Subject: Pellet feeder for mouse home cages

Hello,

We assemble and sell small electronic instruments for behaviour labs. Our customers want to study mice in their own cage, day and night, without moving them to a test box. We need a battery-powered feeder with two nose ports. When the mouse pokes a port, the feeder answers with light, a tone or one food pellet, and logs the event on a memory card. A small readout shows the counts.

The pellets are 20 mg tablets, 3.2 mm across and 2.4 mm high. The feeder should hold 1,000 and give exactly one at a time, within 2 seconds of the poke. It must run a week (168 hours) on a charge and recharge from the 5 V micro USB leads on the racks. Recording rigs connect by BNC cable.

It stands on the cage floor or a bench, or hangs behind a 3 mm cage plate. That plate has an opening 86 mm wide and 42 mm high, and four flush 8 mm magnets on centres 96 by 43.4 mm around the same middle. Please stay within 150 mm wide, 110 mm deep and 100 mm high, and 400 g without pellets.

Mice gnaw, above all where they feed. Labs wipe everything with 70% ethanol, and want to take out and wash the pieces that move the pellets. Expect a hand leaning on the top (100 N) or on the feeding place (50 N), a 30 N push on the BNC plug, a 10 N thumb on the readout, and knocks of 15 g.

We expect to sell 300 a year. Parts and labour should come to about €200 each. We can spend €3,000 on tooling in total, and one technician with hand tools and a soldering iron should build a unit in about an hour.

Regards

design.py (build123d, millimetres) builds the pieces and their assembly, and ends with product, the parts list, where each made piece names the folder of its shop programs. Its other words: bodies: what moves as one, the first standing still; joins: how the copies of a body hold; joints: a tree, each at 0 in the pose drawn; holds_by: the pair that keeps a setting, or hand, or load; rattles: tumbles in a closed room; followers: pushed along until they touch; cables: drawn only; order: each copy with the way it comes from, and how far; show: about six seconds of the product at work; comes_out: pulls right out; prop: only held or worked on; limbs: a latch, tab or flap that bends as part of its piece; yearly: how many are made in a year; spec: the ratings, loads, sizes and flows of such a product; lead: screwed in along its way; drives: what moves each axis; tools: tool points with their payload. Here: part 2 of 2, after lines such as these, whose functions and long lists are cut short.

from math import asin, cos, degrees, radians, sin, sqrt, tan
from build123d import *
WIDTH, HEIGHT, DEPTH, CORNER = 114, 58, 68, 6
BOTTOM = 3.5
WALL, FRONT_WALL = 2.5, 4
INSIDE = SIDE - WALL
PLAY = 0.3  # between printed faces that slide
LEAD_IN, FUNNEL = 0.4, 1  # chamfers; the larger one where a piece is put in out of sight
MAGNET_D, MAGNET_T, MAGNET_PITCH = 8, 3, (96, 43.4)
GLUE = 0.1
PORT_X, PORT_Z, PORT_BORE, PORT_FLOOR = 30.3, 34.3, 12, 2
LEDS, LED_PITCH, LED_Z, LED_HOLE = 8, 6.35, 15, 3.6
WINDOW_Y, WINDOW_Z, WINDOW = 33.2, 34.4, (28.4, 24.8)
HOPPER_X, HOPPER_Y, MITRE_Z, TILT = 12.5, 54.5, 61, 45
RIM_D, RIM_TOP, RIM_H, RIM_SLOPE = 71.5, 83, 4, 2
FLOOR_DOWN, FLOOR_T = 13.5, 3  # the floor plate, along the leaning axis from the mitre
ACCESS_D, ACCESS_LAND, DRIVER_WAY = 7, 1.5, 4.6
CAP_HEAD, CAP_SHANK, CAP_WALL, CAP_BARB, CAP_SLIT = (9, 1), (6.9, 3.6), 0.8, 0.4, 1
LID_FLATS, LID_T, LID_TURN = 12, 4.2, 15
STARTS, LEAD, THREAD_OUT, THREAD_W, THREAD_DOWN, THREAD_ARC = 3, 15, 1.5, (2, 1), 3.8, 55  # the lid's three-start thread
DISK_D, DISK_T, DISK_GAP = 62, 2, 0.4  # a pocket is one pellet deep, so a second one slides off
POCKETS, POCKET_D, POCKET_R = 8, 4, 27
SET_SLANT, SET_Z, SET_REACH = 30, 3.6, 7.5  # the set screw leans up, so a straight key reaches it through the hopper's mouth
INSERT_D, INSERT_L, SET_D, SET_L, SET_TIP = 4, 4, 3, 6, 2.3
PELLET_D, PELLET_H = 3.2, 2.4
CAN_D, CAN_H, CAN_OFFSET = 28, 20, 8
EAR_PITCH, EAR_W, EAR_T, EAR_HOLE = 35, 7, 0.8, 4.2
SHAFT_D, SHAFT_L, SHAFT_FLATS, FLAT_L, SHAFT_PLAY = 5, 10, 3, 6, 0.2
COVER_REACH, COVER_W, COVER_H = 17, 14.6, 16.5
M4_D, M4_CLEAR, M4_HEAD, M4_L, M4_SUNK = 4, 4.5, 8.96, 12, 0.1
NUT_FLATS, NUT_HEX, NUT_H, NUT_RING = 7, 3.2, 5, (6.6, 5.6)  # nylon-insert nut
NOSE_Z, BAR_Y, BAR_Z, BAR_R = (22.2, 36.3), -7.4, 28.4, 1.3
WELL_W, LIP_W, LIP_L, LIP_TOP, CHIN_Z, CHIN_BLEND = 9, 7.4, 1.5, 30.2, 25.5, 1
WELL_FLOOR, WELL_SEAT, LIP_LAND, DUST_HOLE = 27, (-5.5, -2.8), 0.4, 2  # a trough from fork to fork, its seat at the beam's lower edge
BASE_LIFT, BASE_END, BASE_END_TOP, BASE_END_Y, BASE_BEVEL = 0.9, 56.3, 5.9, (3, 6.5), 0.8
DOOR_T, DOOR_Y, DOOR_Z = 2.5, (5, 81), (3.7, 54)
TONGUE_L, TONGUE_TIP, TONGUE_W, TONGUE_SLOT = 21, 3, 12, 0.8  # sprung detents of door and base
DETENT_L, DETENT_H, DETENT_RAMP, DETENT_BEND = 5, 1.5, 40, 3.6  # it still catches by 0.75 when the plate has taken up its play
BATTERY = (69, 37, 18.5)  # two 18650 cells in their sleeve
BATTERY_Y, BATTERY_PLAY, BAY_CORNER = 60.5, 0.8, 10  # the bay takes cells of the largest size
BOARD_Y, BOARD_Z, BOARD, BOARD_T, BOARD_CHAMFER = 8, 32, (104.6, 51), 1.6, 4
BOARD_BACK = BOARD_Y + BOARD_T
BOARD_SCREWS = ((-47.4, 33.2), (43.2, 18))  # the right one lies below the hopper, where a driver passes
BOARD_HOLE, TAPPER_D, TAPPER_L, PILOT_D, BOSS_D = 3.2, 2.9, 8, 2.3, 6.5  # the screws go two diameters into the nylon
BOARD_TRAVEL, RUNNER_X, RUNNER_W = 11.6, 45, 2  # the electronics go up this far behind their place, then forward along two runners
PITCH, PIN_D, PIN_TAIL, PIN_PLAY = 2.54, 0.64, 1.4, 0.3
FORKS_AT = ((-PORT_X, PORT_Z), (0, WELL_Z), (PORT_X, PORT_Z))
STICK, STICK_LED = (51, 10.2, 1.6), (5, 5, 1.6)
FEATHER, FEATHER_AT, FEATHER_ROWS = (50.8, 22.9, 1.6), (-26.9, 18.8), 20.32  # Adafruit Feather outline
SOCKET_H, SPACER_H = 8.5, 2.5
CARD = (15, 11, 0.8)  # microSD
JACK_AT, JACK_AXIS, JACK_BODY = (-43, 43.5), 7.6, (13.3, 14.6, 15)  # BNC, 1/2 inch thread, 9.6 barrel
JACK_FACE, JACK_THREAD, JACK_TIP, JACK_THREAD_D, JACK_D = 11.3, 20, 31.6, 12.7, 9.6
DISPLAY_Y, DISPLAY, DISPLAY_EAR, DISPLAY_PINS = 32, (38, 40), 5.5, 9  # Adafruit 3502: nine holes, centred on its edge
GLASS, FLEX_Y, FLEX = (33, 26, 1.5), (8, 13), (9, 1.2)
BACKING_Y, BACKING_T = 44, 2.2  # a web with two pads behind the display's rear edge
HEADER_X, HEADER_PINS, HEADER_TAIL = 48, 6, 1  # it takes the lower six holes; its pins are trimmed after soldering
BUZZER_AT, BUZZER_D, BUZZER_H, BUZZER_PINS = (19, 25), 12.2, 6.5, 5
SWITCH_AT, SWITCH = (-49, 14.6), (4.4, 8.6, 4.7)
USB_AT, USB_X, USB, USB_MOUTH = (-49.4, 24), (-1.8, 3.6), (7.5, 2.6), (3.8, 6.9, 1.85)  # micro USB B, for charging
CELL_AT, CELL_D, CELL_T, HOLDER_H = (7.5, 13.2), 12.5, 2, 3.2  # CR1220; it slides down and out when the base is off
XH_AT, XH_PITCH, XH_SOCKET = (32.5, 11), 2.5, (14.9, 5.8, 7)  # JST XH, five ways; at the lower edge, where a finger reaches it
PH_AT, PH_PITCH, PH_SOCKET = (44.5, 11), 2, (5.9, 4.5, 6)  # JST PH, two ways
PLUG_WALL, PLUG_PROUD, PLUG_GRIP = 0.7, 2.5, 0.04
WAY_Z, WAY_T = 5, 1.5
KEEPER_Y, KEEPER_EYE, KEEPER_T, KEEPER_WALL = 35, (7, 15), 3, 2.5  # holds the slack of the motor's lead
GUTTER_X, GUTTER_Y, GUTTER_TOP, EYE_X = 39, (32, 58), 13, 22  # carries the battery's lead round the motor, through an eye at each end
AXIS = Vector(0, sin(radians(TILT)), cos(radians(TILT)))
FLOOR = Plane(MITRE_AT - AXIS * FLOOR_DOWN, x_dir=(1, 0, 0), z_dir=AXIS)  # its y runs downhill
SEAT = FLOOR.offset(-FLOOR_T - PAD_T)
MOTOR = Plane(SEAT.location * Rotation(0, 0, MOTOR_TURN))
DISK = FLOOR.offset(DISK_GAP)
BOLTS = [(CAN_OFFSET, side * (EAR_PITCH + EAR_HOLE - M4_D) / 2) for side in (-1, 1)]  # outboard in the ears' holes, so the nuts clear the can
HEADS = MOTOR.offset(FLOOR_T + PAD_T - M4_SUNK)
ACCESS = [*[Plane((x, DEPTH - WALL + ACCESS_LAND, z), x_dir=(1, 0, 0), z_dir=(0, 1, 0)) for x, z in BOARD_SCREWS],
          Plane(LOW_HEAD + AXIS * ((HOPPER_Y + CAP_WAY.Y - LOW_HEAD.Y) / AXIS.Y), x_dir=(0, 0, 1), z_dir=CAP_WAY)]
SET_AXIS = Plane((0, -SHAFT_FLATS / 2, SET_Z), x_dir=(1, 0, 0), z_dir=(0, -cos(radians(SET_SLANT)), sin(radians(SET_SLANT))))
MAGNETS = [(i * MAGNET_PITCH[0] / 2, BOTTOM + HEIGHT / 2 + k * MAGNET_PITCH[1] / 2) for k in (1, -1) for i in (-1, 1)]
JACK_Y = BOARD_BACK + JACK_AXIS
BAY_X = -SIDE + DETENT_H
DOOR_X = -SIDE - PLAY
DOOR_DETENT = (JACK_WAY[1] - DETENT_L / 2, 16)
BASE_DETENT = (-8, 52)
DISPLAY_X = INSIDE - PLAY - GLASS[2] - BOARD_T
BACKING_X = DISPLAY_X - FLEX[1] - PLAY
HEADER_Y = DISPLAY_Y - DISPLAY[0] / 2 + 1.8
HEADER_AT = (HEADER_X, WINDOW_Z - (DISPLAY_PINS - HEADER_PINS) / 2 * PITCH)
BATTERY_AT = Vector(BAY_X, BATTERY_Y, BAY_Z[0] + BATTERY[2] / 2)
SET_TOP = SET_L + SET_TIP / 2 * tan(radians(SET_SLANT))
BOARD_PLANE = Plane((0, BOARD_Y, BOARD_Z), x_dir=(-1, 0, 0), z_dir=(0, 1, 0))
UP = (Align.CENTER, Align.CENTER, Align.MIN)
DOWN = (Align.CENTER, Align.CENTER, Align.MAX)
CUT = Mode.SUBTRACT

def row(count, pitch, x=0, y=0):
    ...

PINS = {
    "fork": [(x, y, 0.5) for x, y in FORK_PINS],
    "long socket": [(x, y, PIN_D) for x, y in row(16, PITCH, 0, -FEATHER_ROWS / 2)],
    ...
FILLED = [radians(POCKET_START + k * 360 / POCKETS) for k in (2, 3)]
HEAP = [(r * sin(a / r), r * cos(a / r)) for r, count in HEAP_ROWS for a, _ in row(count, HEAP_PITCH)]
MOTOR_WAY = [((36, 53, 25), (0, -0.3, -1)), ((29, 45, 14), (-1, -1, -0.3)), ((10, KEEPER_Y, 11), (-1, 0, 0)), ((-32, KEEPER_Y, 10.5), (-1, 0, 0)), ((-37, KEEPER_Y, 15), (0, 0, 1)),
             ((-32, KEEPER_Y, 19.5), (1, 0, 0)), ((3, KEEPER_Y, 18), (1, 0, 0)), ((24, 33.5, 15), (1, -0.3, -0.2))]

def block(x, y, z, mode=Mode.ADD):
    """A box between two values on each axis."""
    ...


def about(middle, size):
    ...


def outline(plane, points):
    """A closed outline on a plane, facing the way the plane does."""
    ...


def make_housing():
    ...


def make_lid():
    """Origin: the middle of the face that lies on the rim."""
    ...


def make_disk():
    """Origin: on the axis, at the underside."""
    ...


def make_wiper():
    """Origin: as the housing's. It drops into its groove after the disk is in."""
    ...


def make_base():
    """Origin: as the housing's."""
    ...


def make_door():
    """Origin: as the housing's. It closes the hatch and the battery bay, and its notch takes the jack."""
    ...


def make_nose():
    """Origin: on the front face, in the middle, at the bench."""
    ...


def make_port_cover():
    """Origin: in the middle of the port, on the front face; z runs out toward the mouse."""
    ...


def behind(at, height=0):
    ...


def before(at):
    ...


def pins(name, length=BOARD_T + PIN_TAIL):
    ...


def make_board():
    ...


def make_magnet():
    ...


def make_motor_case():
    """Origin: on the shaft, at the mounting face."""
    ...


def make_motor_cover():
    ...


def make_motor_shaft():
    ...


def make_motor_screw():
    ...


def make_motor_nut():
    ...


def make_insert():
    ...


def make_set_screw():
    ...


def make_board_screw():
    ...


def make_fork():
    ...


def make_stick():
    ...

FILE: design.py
def make_stick_led():
    with BuildPart() as led:
        Box(*STICK_LED, align=UP)
        with Locations((0, 0, STICK_LED[2])):
            Cylinder(2, 0.2, align=DOWN, mode=CUT)
    return led.part


def make_socket_strip(name):
    places = [(x, y) for x, y, _ in PINS[name]]
    with BuildPart() as strip:
        block((places[0][0] - PITCH / 2, places[-1][0] + PITCH / 2), about(places[0][1], PITCH), (0, SOCKET_H))
        with Locations((0, 0, SOCKET_H)), Locations(*places):
            Cylinder(PIN_D / 2, 6.5, align=DOWN, mode=CUT)
        pins(name)
    return strip.part


def make_controller():
    """Origin: in the middle, under the spacers of its two pin rows; the card slot lies toward +x."""
    end, top = FEATHER[0] / 2, SPACER_H + FEATHER[2]
    with BuildPart() as module:
        with BuildSketch(Plane.XY.offset(SPACER_H)):
            RectangleRounded(*FEATHER[:2], PITCH)
            with GridLocations(FEATHER[0] - 2 * PITCH, FEATHER[1] - 2 * PITCH, 2, 2):
                Circle(PITCH / 2, mode=CUT)
        extrude(amount=FEATHER[2])
        for name in ("long socket", "short socket"):
            first, last = PINS[name][0], PINS[name][-1]
            block((first[0] - PITCH / 2, last[0] + PITCH / 2), about(first[1], PITCH), (0, SPACER_H))
            pins(name, 6)
        block((-8, -1), about(0, 7), (top, top + 1))  # processor
        block((-end + 7, -end + 15), (4, FEATHER[1] / 2), (top, top + 5.5))  # its own battery socket, unused
        block((-end - 0.8, -end + 5), about(0, 7.5), (top, top + 2.7))  # micro USB
        block((-end - 0.8, -end + 4), about(0, 6.9), (top + 0.4, top + 2.3), CUT)
        block((end - CARD[0] - 1, end - 2), about(0, CARD[1] + 2), (top, top + 1.9))  # card slot
        block((end - CARD[0], end), about(0, CARD[1] - PLUG_GRIP), (top + 0.5, top + 0.5 + CARD[2]), CUT)
    return module.part


def make_card():
    with BuildPart() as card:
        Box(*CARD, align=UP)
    return card.part


def along_jack(x):
    return Plane((x, 0, JACK_AXIS), x_dir=(0, 1, 0), z_dir=(1, 0, 0))


def make_jack_body():
    with BuildPart() as body:
        block((JACK_FACE - JACK_BODY[0], JACK_FACE), about(0, JACK_BODY[1]), (0, JACK_BODY[2]))
        with Locations(along_jack(JACK_FACE)):
            Cylinder(JACK_THREAD_D / 2, JACK_THREAD - JACK_FACE, align=UP)
        with Locations(along_jack(JACK_THREAD)):  # insulator round the centre contact
            Cylinder(2.4, JACK_TIP - JACK_THREAD - 2, align=UP)
            Cylinder(0.7, JACK_TIP - JACK_THREAD, align=UP, mode=CUT)
        pins("jack")
    return body.part


def make_jack_barrel():
    with BuildPart() as barrel:
        with Locations(along_jack(JACK_THREAD)):
            Cylinder(JACK_D / 2, JACK_TIP - JACK_THREAD, align=UP)
        with Locations((JACK_TIP - 4.2, 0, JACK_AXIS)):  # bayonet studs
            Cylinder(1, JACK_D + 1.6)
        with Locations(along_jack(JACK_TIP)):
            Cylinder(4.2, 8.5, align=DOWN, mode=CUT)
            Cylinder(2.4, JACK_TIP - JACK_THREAD, align=DOWN, mode=CUT)
    return barrel.part


def make_header_strip():
    with BuildPart() as strip:
        Box(PITCH, HEADER_PINS * PITCH, SPACER_H, align=UP)
        with Locations(*[(x, y) for x, y, _ in PINS["header"]]):
            Hole(PIN_D / 2)
    return strip.part


def make_header_pin():
    """Bent at right angles, from the main board into the display's."""
    height, reach = HEADER_Y - BOARD_BACK, DISPLAY_X + BOARD_T + HEADER_TAIL - HEADER_X
    with BuildPart() as pin:
        with BuildLine(Plane.XZ) as path:
            FilletPolyline((0, -BOARD_T - PIN_TAIL), (0, height), (-reach, height), radius=1)
        with BuildSketch(Plane.XY.offset(-BOARD_T - PIN_TAIL)):
            Circle(PIN_D / 2)
        sweep(path=path.line)
    return pin.part


def make_display_board():
    """Origin: the middle of its back."""
    with BuildPart() as board:
        with BuildSketch():
            Rectangle(DISPLAY[0], DISPLAY[1] - 2 * DISPLAY_EAR)
            with GridLocations(DISPLAY[0] - DISPLAY_EAR, 0, 2, 1):
                SlotOverall(DISPLAY[1], DISPLAY_EAR, rotation=90)
            with GridLocations(DISPLAY[0] - DISPLAY_EAR, DISPLAY[1] - DISPLAY_EAR, 2, 2):
                Circle(PITCH / 2, mode=CUT)
            with Locations((HEADER_Y - DISPLAY_Y, 0)), GridLocations(0, PITCH, 1, DISPLAY_PINS):
                Circle((PIN_D + PIN_PLAY) / 2, mode=CUT)
        extrude(amount=BOARD_T)
        block(FLEX_Y, about(0, FLEX[0]), (-FLEX[1], 0))  # socket of the glass's flat cable
    return board.part


def make_display_glass():
    with BuildPart() as glass:
        Box(*GLASS, align=UP)
    return glass.part


def make_buzzer():
    with BuildPart() as buzzer:
        Cylinder(BUZZER_D / 2, BUZZER_H, align=UP)
        with Locations((0, 0, BUZZER_H)):
            Hole(1, 1.5)
        pins("buzzer")
    return buzzer.part


def make_switch():
    with BuildPart() as switch:
        Box(*SWITCH, align=UP)
        block((0, SWITCH[0] / 2 + 4), (0, 2), about(SWITCH[2] / 2, 2))
        pins("switch")
    return switch.part


def make_cell_holder():
    """Open toward the board's lower edge."""
    sheet, half = 0.25, CELL_D / 2 + 0.2
    with BuildPart() as holder:
        block(about(0, 2 * (half + sheet)), (1.5 - half, half + sheet), (0, HOLDER_H))
        Box(2 * half, 2 * half, HOLDER_H - sheet, align=UP, mode=CUT)
        block(about(0, 3), about(0, 4), (CELL_T, HOLDER_H))  # contact finger
        for side in (-1, 1):
            block((side * half, side * 9.4), about(0, 3.2), (0, sheet))
    return holder.part


def make_cell():
    with BuildPart() as cell:
        Cylinder(CELL_D / 2, CELL_T, align=UP)
    return cell.part


def make_socket(size, name=None):
    """A shrouded JST socket with its key slot; with a name, it has that part's pins."""
    with BuildPart() as socket:
        Box(*size, align=UP)
        with Locations((0, 0, size[2])):
            Box(size[0] - 2 * PLUG_WALL, size[1] - 2 * PLUG_WALL, size[2] - 1.5, align=DOWN, mode=CUT)
            with Locations((0, size[1] / 2)):
                Box(1.6, 2 * PLUG_WALL, 3.5, align=DOWN, mode=CUT)
        if name:
            pins(name)
    return socket.part


def make_plug(size):
    """The keyed plug of a socket of that size; origin as the socket's."""
    with BuildPart() as plug:
        block(about(0, size[0] - 2 * PLUG_WALL), about(0, size[1] - 2 * PLUG_WALL + PLUG_GRIP), (1.5, size[2]))
        block(about(0, size[0]), about(0, size[1] - 2 * PLUG_WALL), (size[2], size[2] + PLUG_PROUD))
        block(about(0, 1.2), (0, size[1] / 2), (size[2] - 3, size[2]))
    return plug.part


def make_charge_socket():
    """Its mouth lies toward +x."""
    mouth, middle = USB_X[1], USB[1] / 2
    with BuildPart() as socket:
        block(USB_X, about(0, USB[0]), (0, USB[1]))
        block((mouth - USB_MOUTH[0], mouth), about(0, USB_MOUTH[1]), about(middle, USB_MOUTH[2]), CUT)
        block((mouth - USB_MOUTH[0], mouth - 1), about(0, 5), (middle, middle + 0.6))  # tongue
        pins("charge socket", BOARD_T)
    return socket.part


def make_hole_plug():
    """Origin: under its head. Four barbed prongs spring out behind the wall."""
    (d, length), grip = CAP_SHANK, ACCESS_LAND + GLUE
    r, barb = d / 2, ACCESS_D / 2 + CAP_BARB
    with BuildPart() as plug:
        revolve(outline(Plane.XZ, [(r - CAP_WALL, 0), (r, 0), (r, -grip), (barb, -grip), (r - GLUE, -length), (r - CAP_WALL, -length)]), Axis.Z)
        with PolarLocations(0, 2, 45, 180):
            Box(2 * barb, CAP_SLIT, length, align=DOWN, mode=CUT)
        Cylinder(CAP_HEAD[0] / 2, CAP_HEAD[1], align=UP)
        fillet(plug.edges().group_by(Axis.Z)[-1], LEAD_IN)
    return plug.part


def make_battery():
    """Two 18650 cells side by side in a sleeve, along x from the origin."""
    with BuildPart() as battery:
        with BuildSketch(Plane.YZ):
            SlotOverall(*BATTERY[1:])
        extrude(amount=BATTERY[0])
        fillet(battery.edges().filter_by(Axis.X, reverse=True), 1.5)
    return battery.part


def make_pellet():
    with BuildPart() as pellet:
        Cylinder(PELLET_D / 2, PELLET_H, align=UP)
        chamfer(pellet.edges().filter_by(GeomType.CIRCLE), 0.4)
    return pellet.part


# Names and helpers for the product's description


def copies(name, count):
    return [f"{name}-{k + 1}" for k in range(count)]


def printed(folder):
    return {"folder": folder, "material": "PA12", "finish": "#242226 plastic"}


def bought(name, finish, grams, material="PA6"):
    return {"bought": name, "finish": finish, "material": material, "grams": grams}


def detent(piece, plane, thickness):
    """The tongue of the door or the base, which bends away as its ramp rides over the housing."""
    side = (TONGUE_W + TONGUE_SLOT) / 2
    corners = [plane.from_local_coords(at) for at in ((-TONGUE_L, -side, -thickness - PLAY), (TONGUE_TIP + TONGUE_SLOT / 2, side, DETENT_H + PLAY))]
    return {"name": f"{piece.lower()} detent", "of": f"{piece}-1", "box": [list(map(end, *corners)) for end in (min, max)],
            "at": list(plane.from_local_coords((-TONGUE_L, 0, -thickness / 2))), "axis": list(plane.y_dir), "range": [0, DETENT_BEND]}


def lead(colour, d, *points):
    return {"d": d, "finish": f"{colour} plastic", "through": [["frame", list(at), list(way)] for at, way in points]}


def motor_wire(k, colour):
    start = MOTOR.from_local_coords((CAN_OFFSET + COVER_REACH, 1.1 * (k - 2), -4))
    end = (XH_AT[0] + XH_PITCH * (k - 2), BOARD_BACK + XH_SOCKET[2] + PLUG_PROUD, XH_AT[1])
    turn = radians(72 * k)
    bundle = [(Vector(at) + Vector(0, cos(turn), 0) + Vector(way).cross(Vector(0, 1, 0)).normalized() * sin(turn), way) for at, way in MOTOR_WAY]
    return lead(colour, 1, (start, MOTOR.x_dir), *bundle, (end, (0, -1, 0)))


def battery_wire(side, colour):
    off, z = side * PH_PITCH / 2, WAY_Z + WAY_T + 1
    x, y = (GUTTER_X + WAY_T + BACKING_X - BACKING_T) / 2 + off, (GUTTER_Y[1] + WAY_T + DEPTH - WALL) / 2 + off
    start, end = (BAY_X + BATTERY[0], y, BATTERY_AT.Z), (PH_AT[0] + off, BOARD_BACK + PH_SOCKET[2] + PLUG_PROUD, PH_AT[1])
    gutter = [((EYE_X + KEEPER_T, y, z + 2), (1, 0, -0.3)), ((x - 5, y, z), (1, 0, 0)), ((x, y - 5, z), (0, -1, 0)), ((x, GUTTER_Y[0], z), (0, -1, 0))]
    return lead(colour, 1.3, (start, (1, 0, -0.2)), *gutter, (end, (0, -1, 0)))


STEPPER = "28BYJ-48 geared stepper motor 5 V 64:1"
SHARP = "Sharp memory LCD module 1.3 inch 144 x 168, 3.3 V"
NEOPIXEL = "NeoPixel stick, 8 RGBW LED 5050, 3.7 V 0.9 W"
HEADER = "pin header 1 x 6, right angle, 2.54 pitch"
BNC = "BNC jack, right angle, for circuit boards"
PELLETS = copies("Pellet", len(FILLED) + len(HEAP))
SERVED = f"Pellet-{len(PELLETS) + 1}"
MOTOR_PARTS = ["Motor case-1", "Motor lead cover-1", "Motor shaft-1"]
HEADER_PARTS = copies("Header pin", HEADER_PINS)
ON_BACK = ["Long socket strip-1", "Short socket strip-1", "Buzzer-1", "Power switch-1", "Charge socket-1", "Cell holder-1", "Motor socket-1", "Battery socket-1"]
REAR, FORWARD, LEFT, RIGHT, ABOVE, BELOW = [0, 1, 0], [0, -1, 0], [-1, 0, 0], [1, 0, 0], [0, 0, 1], [0, 0, -1]
DROP = [0, 0, -70]
SET_WAY = DISK.from_local_coords(SET_AXIS.z_dir) - DISK.origin
INDEX, LID_AT, LID_OFF = 360 / POCKETS, [HOPPER_X, HOPPER_Y, RIM_TOP], 1080

if __name__ == "__main__":
    magnet, fork, led, pellet, header_pin = make_magnet(), make_fork(), make_stick_led(), make_pellet(), make_header_pin()
    motor_screw, motor_nut, board_screw, hole_plug = make_motor_screw(), make_motor_nut(), make_board_screw(), make_hole_plug()
    port_cover = make_port_cover()
    assembly = Compound(children=[
        Location() * make_housing(),  # Housing-1
        Location((HOPPER_X, HOPPER_Y, RIM_TOP)) * make_lid(),  # Lid-1
        DISK.location * make_disk(),  # Disk-1
        Location() * make_wiper(),  # Wiper-1
        Location() * make_base(),  # Base-1
        Location() * make_door(),  # Door-1
        Location() * make_nose(),  # Nose-1
        *[Location((side * PORT_X, 0, PORT_Z), (90, 0, 0)) * port_cover for side in (-1, 1)],  # Port cover
        BOARD_PLANE.location * make_board(),  # Main board-1
        *[Location((x, MAGNET_T, z), (90, 0, 0)) * magnet for x, z in MAGNETS],  # Magnet
        MOTOR.location * make_motor_case(),  # Motor case-1
        MOTOR.location * make_motor_cover(),  # Motor lead cover-1
        SEAT.location * make_motor_shaft(),  # Motor shaft-1
        *[HEADS.location * Location(at) * motor_screw for at in BOLTS],  # Motor screw
        *[MOTOR.location * Location((x, y, -EAR_T), (180, 0, 0)) * motor_nut for x, y in BOLTS],  # Motor nut
        DISK.location * SET_AXIS.offset(SET_REACH).location * make_insert(),  # Hub insert-1
        DISK.location * SET_AXIS.offset(SET_TOP).location * make_set_screw(),  # Set screw-1
        *[behind(at) * board_screw for at in BOARD_SCREWS],  # Board screw
        *[seat.location * hole_plug for seat in ACCESS],  # Hole plug
        *[before(at) * fork for at in FORKS_AT],  # Slot sensor
        before((0, LED_Z)) * make_stick(),  # LED stick-1
        *[before(at) * Location((0, 0, STICK[2])) * led for at in row(LEDS, LED_PITCH, 0, LED_Z)],  # Cue LED
        behind(FEATHER_AT) * make_socket_strip("long socket"),  # Long socket strip-1
        behind(FEATHER_AT) * make_socket_strip("short socket"),  # Short socket strip-1
        behind(FEATHER_AT, SOCKET_H) * make_controller(),  # Controller-1
        behind(FEATHER_AT, SOCKET_H + SPACER_H + FEATHER[2] + 0.5) * Location(((FEATHER[0] - CARD[0]) / 2, 0)) * make_card(),  # Memory card-1
        behind(JACK_AT) * make_jack_body(),  # BNC body-1
        behind(JACK_AT) * make_jack_barrel(),  # BNC barrel-1
        behind(HEADER_AT) * make_header_strip(),  # Header strip-1
        *[behind(HEADER_AT) * Location((x, y)) * header_pin for x, y, _ in PINS["header"]],  # Header pin
        Plane.YZ.offset(DISPLAY_X).location * Location((DISPLAY_Y, WINDOW_Z)) * make_display_board(),  # Display board-1
        Plane.YZ.offset(DISPLAY_X + BOARD_T).location * Location((WINDOW_Y, WINDOW_Z)) * make_display_glass(),  # Display glass-1
        behind(BUZZER_AT) * make_buzzer(),  # Buzzer-1
        behind(SWITCH_AT) * make_switch(),  # Power switch-1
        behind(USB_AT) * make_charge_socket(),  # Charge socket-1
        behind(CELL_AT) * make_cell_holder(),  # Cell holder-1
        behind(CELL_AT) * make_cell(),  # Coin cell-1
        behind(XH_AT) * make_socket(XH_SOCKET, "motor socket"),  # Motor socket-1
        behind(XH_AT) * make_plug(XH_SOCKET),  # Motor plug-1
        behind(PH_AT) * make_socket(PH_SOCKET, "battery socket"),  # Battery socket-1
        behind(PH_AT) * make_plug(PH_SOCKET),  # Supply plug-1
        Location(BATTERY_AT) * make_battery(),  # Battery-1
        *[FLOOR.location * Location((POCKET_R * cos(a), POCKET_R * sin(a))) * pellet for a in FILLED],  # Pellet
        *[DISK.location * Location((x, y, DISK_T)) * pellet for x, y in HEAP],  # Pellet
        Location((0, sum(WELL_SEAT) / 2, WELL_FLOOR)) * pellet,  # Pellet
    ])

product = {
    "name": "Rodent pellet feeder",
    "yearly": 300,
    "pieces": {
        "Housing": printed("housing"),
        "Lid": printed("lid"),
        "Disk": printed("disk"),
        "Wiper": printed("wiper"),
        "Base": printed("base"),
        "Door": printed("door"),
        "Nose": {"folder": "nose", "material": "stainless steel 316", "finish": "polished stainless steel"},
        "Port cover": {"folder": "port_cover", "material": "stainless steel 316", "finish": "polished stainless steel"},
        "Main board": {"folder": "main_board", "material": "FR4", "finish": "white plastic"},
        "Magnet": {"bought": "MAGNET 8x3", "finish": "nickel"},
        "Motor case": bought(STEPPER, "zinc steel", 34, "steel"),
        "Motor lead cover": bought(STEPPER, "#2f86d0 plastic", 1),
        "Motor shaft": bought(STEPPER, "brass", 2, "brass"),
        "Motor screw": {"bought": f"ISO10642 M4x{M4_L}", "finish": "blackened steel"},
        "Motor nut": {"bought": "ISO10511 M4"},
        "Hub insert": {"bought": f"INSERT M3x{INSERT_L}"},
        "Set screw": {"bought": f"ISO4026 M3x{SET_L}"},
        "Board screw": {"bought": f"TAPPING {TAPPER_D}x{TAPPER_L}", "finish": "blackened steel"},
        "Hole plug": bought("snap-in hole plug for a 7 mm hole, nylon", "#242226 plastic", 0.1),
        "Slot sensor": bought("GP1A57HRJ00F infrared slot sensor", "black plastic", 0.8),
        "LED stick": bought(NEOPIXEL, "black plastic", 1.8, "FR4"),
        "Cue LED": bought(NEOPIXEL, "clear", 0.06, "PC"),
        "Long socket strip": bought("female header 1 x 16, 2.54 pitch", "black plastic", 1.2),
        "Short socket strip": bought("female header 1 x 12, 2.54 pitch", "black plastic", 0.9),
        "Controller": bought("Adafruit Feather M0 Adalogger module with Li-ion charger, 3.3 V", "#1b1d24 plastic", 7, "FR4"),
        "Memory card": bought("microSD card 8 GB", "#b02020 plastic", 0.3),
        "BNC body": bought(BNC, "white plastic", 5),
        "BNC barrel": bought(BNC, "nickel", 2.8, "brass"),
        "Header strip": bought(HEADER, "black plastic", 0.12),
        "Header pin": bought(HEADER, "brass", 0.03, "brass"),
        "Display board": bought(SHARP, "#22364d plastic", 4, "FR4"),
        "Display glass": bought(SHARP, "#6f7476 paint", 2, "glass"),
        "Buzzer": bought("piezo buzzer PS1240, 3 V", "black plastic", 0.7),
        "Power switch": bought("slide switch SPDT, right angle, 0.5 A", "nickel", 0.6, "steel"),
        "Charge socket": bought("micro USB B socket with through-hole legs, 5 V", "nickel", 0.3, "steel"),
        "Cell holder": bought("coin cell clip 12 mm, Keystone 3000", "nickel", 0.5, "phosphor bronze"),
        "Coin cell": bought("CR1220 coin cell 3 V", "stainless steel", 0.8, "steel"),
        "Motor socket": bought("JST XH socket B5B-XH-A", "white plastic", 0.6),
        "Motor plug": bought("JST XH plug XHP-5", "white plastic", 0.4),
        "Battery socket": bought("JST PH socket B2B-PH-K", "white plastic", 0.2),
        "Supply plug": bought("JST PH plug PHR-2", "white plastic", 0.1),
        "Battery": bought("Li-ion battery pack 3.7 V 6000 mAh with protection board", "#1f49b4 plastic", 100, "PVC"),
        "Pellet": {"bought": "20 mg food pellet", "finish": "#d9c8a9 paint", "grams": 0.02, "prop": True, "rattles": True},
    },
    "bodies": {"frame": ["Housing-1"], "disk": ["Disk-1", "Motor shaft-1", "Hub insert-1", "Set screw-1", *PELLETS[:len(FILLED)]], "lid": ["Lid-1"], "door": ["Door-1"], "base": ["Base-1"]},
    "joins": [
        *[[copy, "Housing-1", "glue"] for copy in (*copies("Magnet", len(MAGNETS)), "Nose-1", *copies("Port cover", 2))],
        *[[copy, "Housing-1", "snap"] for copy in copies("Hole plug", len(ACCESS))],
        *[[copy, "Housing-1", "press"] for copy in copies("Motor nut", len(BOLTS))],
        ["Hub insert-1", "Disk-1", "press"],  # knurled, and melted in with a hot iron
        *[[copy, "Main board-1", "solder"] for copy in (*copies("Slot sensor", len(FORKS_AT)), "LED stick-1", "BNC body-1", *ON_BACK)],
        *[[pin, board, "solder"] for pin in HEADER_PARTS for board in ("Main board-1", "Display board-1")],
        *[[pin, "Header strip-1", "press"] for pin in HEADER_PARTS],
        # Controller, card and plugs are held by their sockets' sprung contacts and catches, and come out by hand
        ["Controller-1", "Long socket strip-1", "press"],
        ["Controller-1", "Short socket strip-1", "press"],
        ["Memory card-1", "Controller-1", "press"],
        ["Motor plug-1", "Motor socket-1", "press"],
        ["Supply plug-1", "Battery socket-1", "press"],
        ["Coin cell-1", "Cell holder-1", "clamp"],
    ],
    "joints": [
        {"name": "disk", "type": "hinge", "on": "frame", "moves": "disk", "at": list(DISK.origin), "axis": list(AXIS)},
        {"name": "lid", "type": "screw", "on": "frame", "moves": "lid", "at": LID_AT, "axis": ABOVE, "pitch": LEAD, "range": [0, LID_OFF], "comes_out": True},
        {"name": "door", "type": "slide", "on": "frame", "moves": "door", "at": [DOOR_X, DOOR_Y[0], DOOR_Z[0]], "axis": REAR, "range": [0, 80], "comes_out": True, "holds_by": ["Door-1", "Housing-1"]},
        {"name": "base", "type": "slide", "on": "frame", "moves": "base", "at": [0, DEPTH / 2, BOTTOM], "axis": RIGHT, "range": [0, 120], "comes_out": True, "holds_by": ["Base-1", "Housing-1"]},
    ],
    "limbs": [
        detent("Door", Plane((DOOR_X, *DOOR_DETENT), x_dir=REAR, z_dir=RIGHT), DOOR_T),
        detent("Base", Plane((*BASE_DETENT, BOTTOM - PLAY), x_dir=RIGHT, z_dir=ABOVE), BOTTOM - PLAY - BASE_LIFT),
    ],
    "followers": [
        {"joint": "door detent", "between": ["door detent", "Housing-1"], "toward": -1},
        {"joint": "base detent", "between": ["base detent", "Housing-1"], "toward": -1},
    ],
    # The stepper gives about 25 N mm from a full pack and 20 from a flat one; 1,000 pellets and the thrust ring ask about 6
    "drives": [{"joint": "disk", "by": ["Motor case-1", "Motor shaft-1"], "rated": 0.015, "peak": 0.025, "speed": 72, "brake": False}],
    "tools": [{"on": "Disk-1", "at": list(DISK.from_local_coords((POCKET_R, 0, DISK_T))), "payload_kg": 0.02}],  # 1,000 pellets bear on the pockets
    # VBAT: 3.7 V from the 6000 mAh pack, 0.4 A at most, by its lead, J1, the fuse F1 and the switch SW1, which cuts every load.
    #   It feeds the controller A1, the motor driver U1 (TB6612, 1.2 A a bridge) and the LED stick. The mean draw is about 25 mA.
    # +3V3: from the regulator U6; it feeds the driver's logic, the clock, the display and the sensors' emitters. The controller has a regulator of its own.
    #   Each emitter stands at 2.2 mA, low enough for a pellet to shade it; a weak or dusty sensor is read in 14 mA pulses from Q1.
    # +5V: from the step-up converter U8, 3 to 5 mA, for the sensors' detectors; diodes keep it from the controller's inputs.
    # VBUS: 5 V from the charge socket behind the door. U7 charges the pack at 0.3 A in 20 hours, with the switch on or off and the base in place.
    #   The socket carries no data; the TVS diode D5 beside it clamps VBUS.
    # The CR1220 keeps the clock. The controller's own USB socket, reached with the base off, is needed only for new firmware.
    # Stepper: 84 ohms and 45 mA a phase, from U1 by J2 and its five-wire lead. It has no brake or encoder; the beam in the well confirms each pellet.
    # Sensors, LED stick, display, buzzer, charge socket and BNC jack are soldered to the main board and need no cable.
    # The buzzer is heard through the eight LED holes and the pockets of the forks.
    "cables": [
        *[motor_wire(k, colour) for k, colour in enumerate(("blue", "#e0609a", "yellow", "orange", "red"))],
        *[battery_wire(side, colour) for side, colour in ((1, "red"), (-1, "black"))],
    ],

    "order": [
        {"put": ["Housing-1"]},
        {"put": copies("Magnet", len(MAGNETS)), "from": FORWARD, "travel": 15},
        # The motor goes in with the housing upside down; the nuts, pushed into their traps, keep it there
        {"put": MOTOR_PARTS, "path": [list(AXIS * -(SHAFT_L + PLAY)), [2, 0, 0], DROP]},
        {"put": ["Motor nut-1"], "path": [list(AXIS * -CAN_H), DROP]},
        {"put": ["Motor nut-2"], "path": [list(AXIS * -2 * NUT_H), [4, 0, -6], DROP]},
        {"put": ["Motor screw-1"], "from": list(AXIS), "travel": 70},
        {"put": ["Motor screw-2"], "path": [list(AXIS * 14), [0, 0, 60]]},  # laid in from above, and driven through the hole in the tower
        {"group": "electronics", "steps": [
            {"put": ["Main board-1"]},
            {"put": copies("Slot sensor", len(FORKS_AT)), "from": FORWARD, "travel": 10},
            {"put": ["LED stick-1", *copies("Cue LED", LEDS)], "from": FORWARD, "travel": 20},
            {"put": ON_BACK, "from": REAR, "travel": 15},
            {"put": ["BNC body-1", "BNC barrel-1"], "from": REAR, "travel": 15},
            {"put": ["Header strip-1", *HEADER_PARTS], "from": REAR, "travel": 15},
            {"put": ["Coin cell-1"], "from": BELOW, "travel": 25},
            {"put": ["Display board-1", "Display glass-1"], "from": RIGHT, "travel": 10},
            {"put": ["Controller-1"], "from": REAR, "travel": 20},
            {"put": ["Memory card-1"], "from": LEFT, "travel": 40},
        ]},
        {"put": ["@electronics"], "path": [[0, BOARD_TRAVEL, 0], DROP]},
        {"put": copies("Board screw", len(BOARD_SCREWS)), "from": REAR, "travel": 90},
        *[{"put": [copy], "from": list(seat.z_dir), "travel": 25} for copy, seat in zip(copies("Hole plug", len(ACCESS)), ACCESS)],
        {"put": ["Motor plug-1"], "path": [[0, 8, 0], DROP]},
        {"group": "rotor", "steps": [{"put": ["Disk-1"]}, {"put": ["Hub insert-1"], "from": list(SET_WAY), "travel": 15}]},
        {"put": ["@rotor"], "path": [list(AXIS * (FLOOR_DOWN - DISK_GAP - DISK_T / 2)), [0, 0, 60]]},
        {"put": ["Set screw-1"], "from": list(SET_WAY), "travel": 50},
        {"put": ["Wiper-1"], "from": ABOVE, "travel": 30},
        {"put": ["Nose-1"], "from": FORWARD, "travel": 20},
        {"put": copies("Port cover", 2), "from": FORWARD, "travel": 20},
        {"put": ["Battery-1"], "from": LEFT, "travel": 95},
        {"put": ["Supply plug-1"], "path": [[0, 8, 0], DROP]},
        {"put": ["Base-1"], "from": RIGHT, "travel": 120},
        {"put": ["Door-1"], "from": REAR, "travel": 85},
        *[{"put": some, "path": [list(AXIS * 6), [0, 0, 60]]} for some in (PELLETS[:len(FILLED)], PELLETS[len(FILLED):])],
        {"put": [SERVED], "path": [[0, 0, LIP_TOP - WELL_FLOOR + PLAY], [0, -15, 0]]},
        {"put": ["Lid-1"], "from": ABOVE, "travel": 12, "lead": LEAD, "at": LID_AT},
    ],
    "show": [
        {"move": {"lid": LID_OFF}, "seconds": 1.1},
        {"light": True, "seconds": 0.3},
        {"move": {"disk": INDEX}, "seconds": 0.65, "steady": True},
        {"move": {"disk": INDEX / 2}, "seconds": 0.35, "steady": True},
        {"move": {"disk": 4.5 * INDEX}, "seconds": 2.5, "steady": True},
        {"move": {"lid": 0}, "seconds": 1.1},
    ],
    "spec": {
        "grams": 370,
        "size": [None, None, 89],
        "volts": 3.7,
        "run_hours": 168,
        "work": [{"drive": "disk", "by": "motor", "out": "disk", "travel": 360, "newtons": 6, "rated": 15}],
        "loads": [  # a hand on the lid, the nose, the jack and the display; the battery against the door in a knock of 15 g
            {"on": "Lid-1", "newtons": 100, "way": BELOW, "at": [HOPPER_X, HOPPER_Y, RIM_TOP + LID_T]},
            {"on": "Nose-1", "newtons": 50, "way": BELOW, "at": [0, BAR_Y, LIP_TOP]},
            {"on": "BNC barrel-1", "newtons": 30, "way": RIGHT, "at": [JACK_AT[0] - JACK_TIP, JACK_Y, JACK_AT[1]]},
            {"on": "Display glass-1", "newtons": 10, "way": LEFT, "at": [INSIDE - PLAY, WINDOW_Y + WINDOW[0] / 2 - 2, WINDOW_Z - WINDOW[1] / 2 + 2]},
            {"on": "Door-1", "newtons": 15, "way": LEFT, "at": [DOOR_X, BATTERY_Y, BATTERY_AT.Z]},
        ],
    },
}
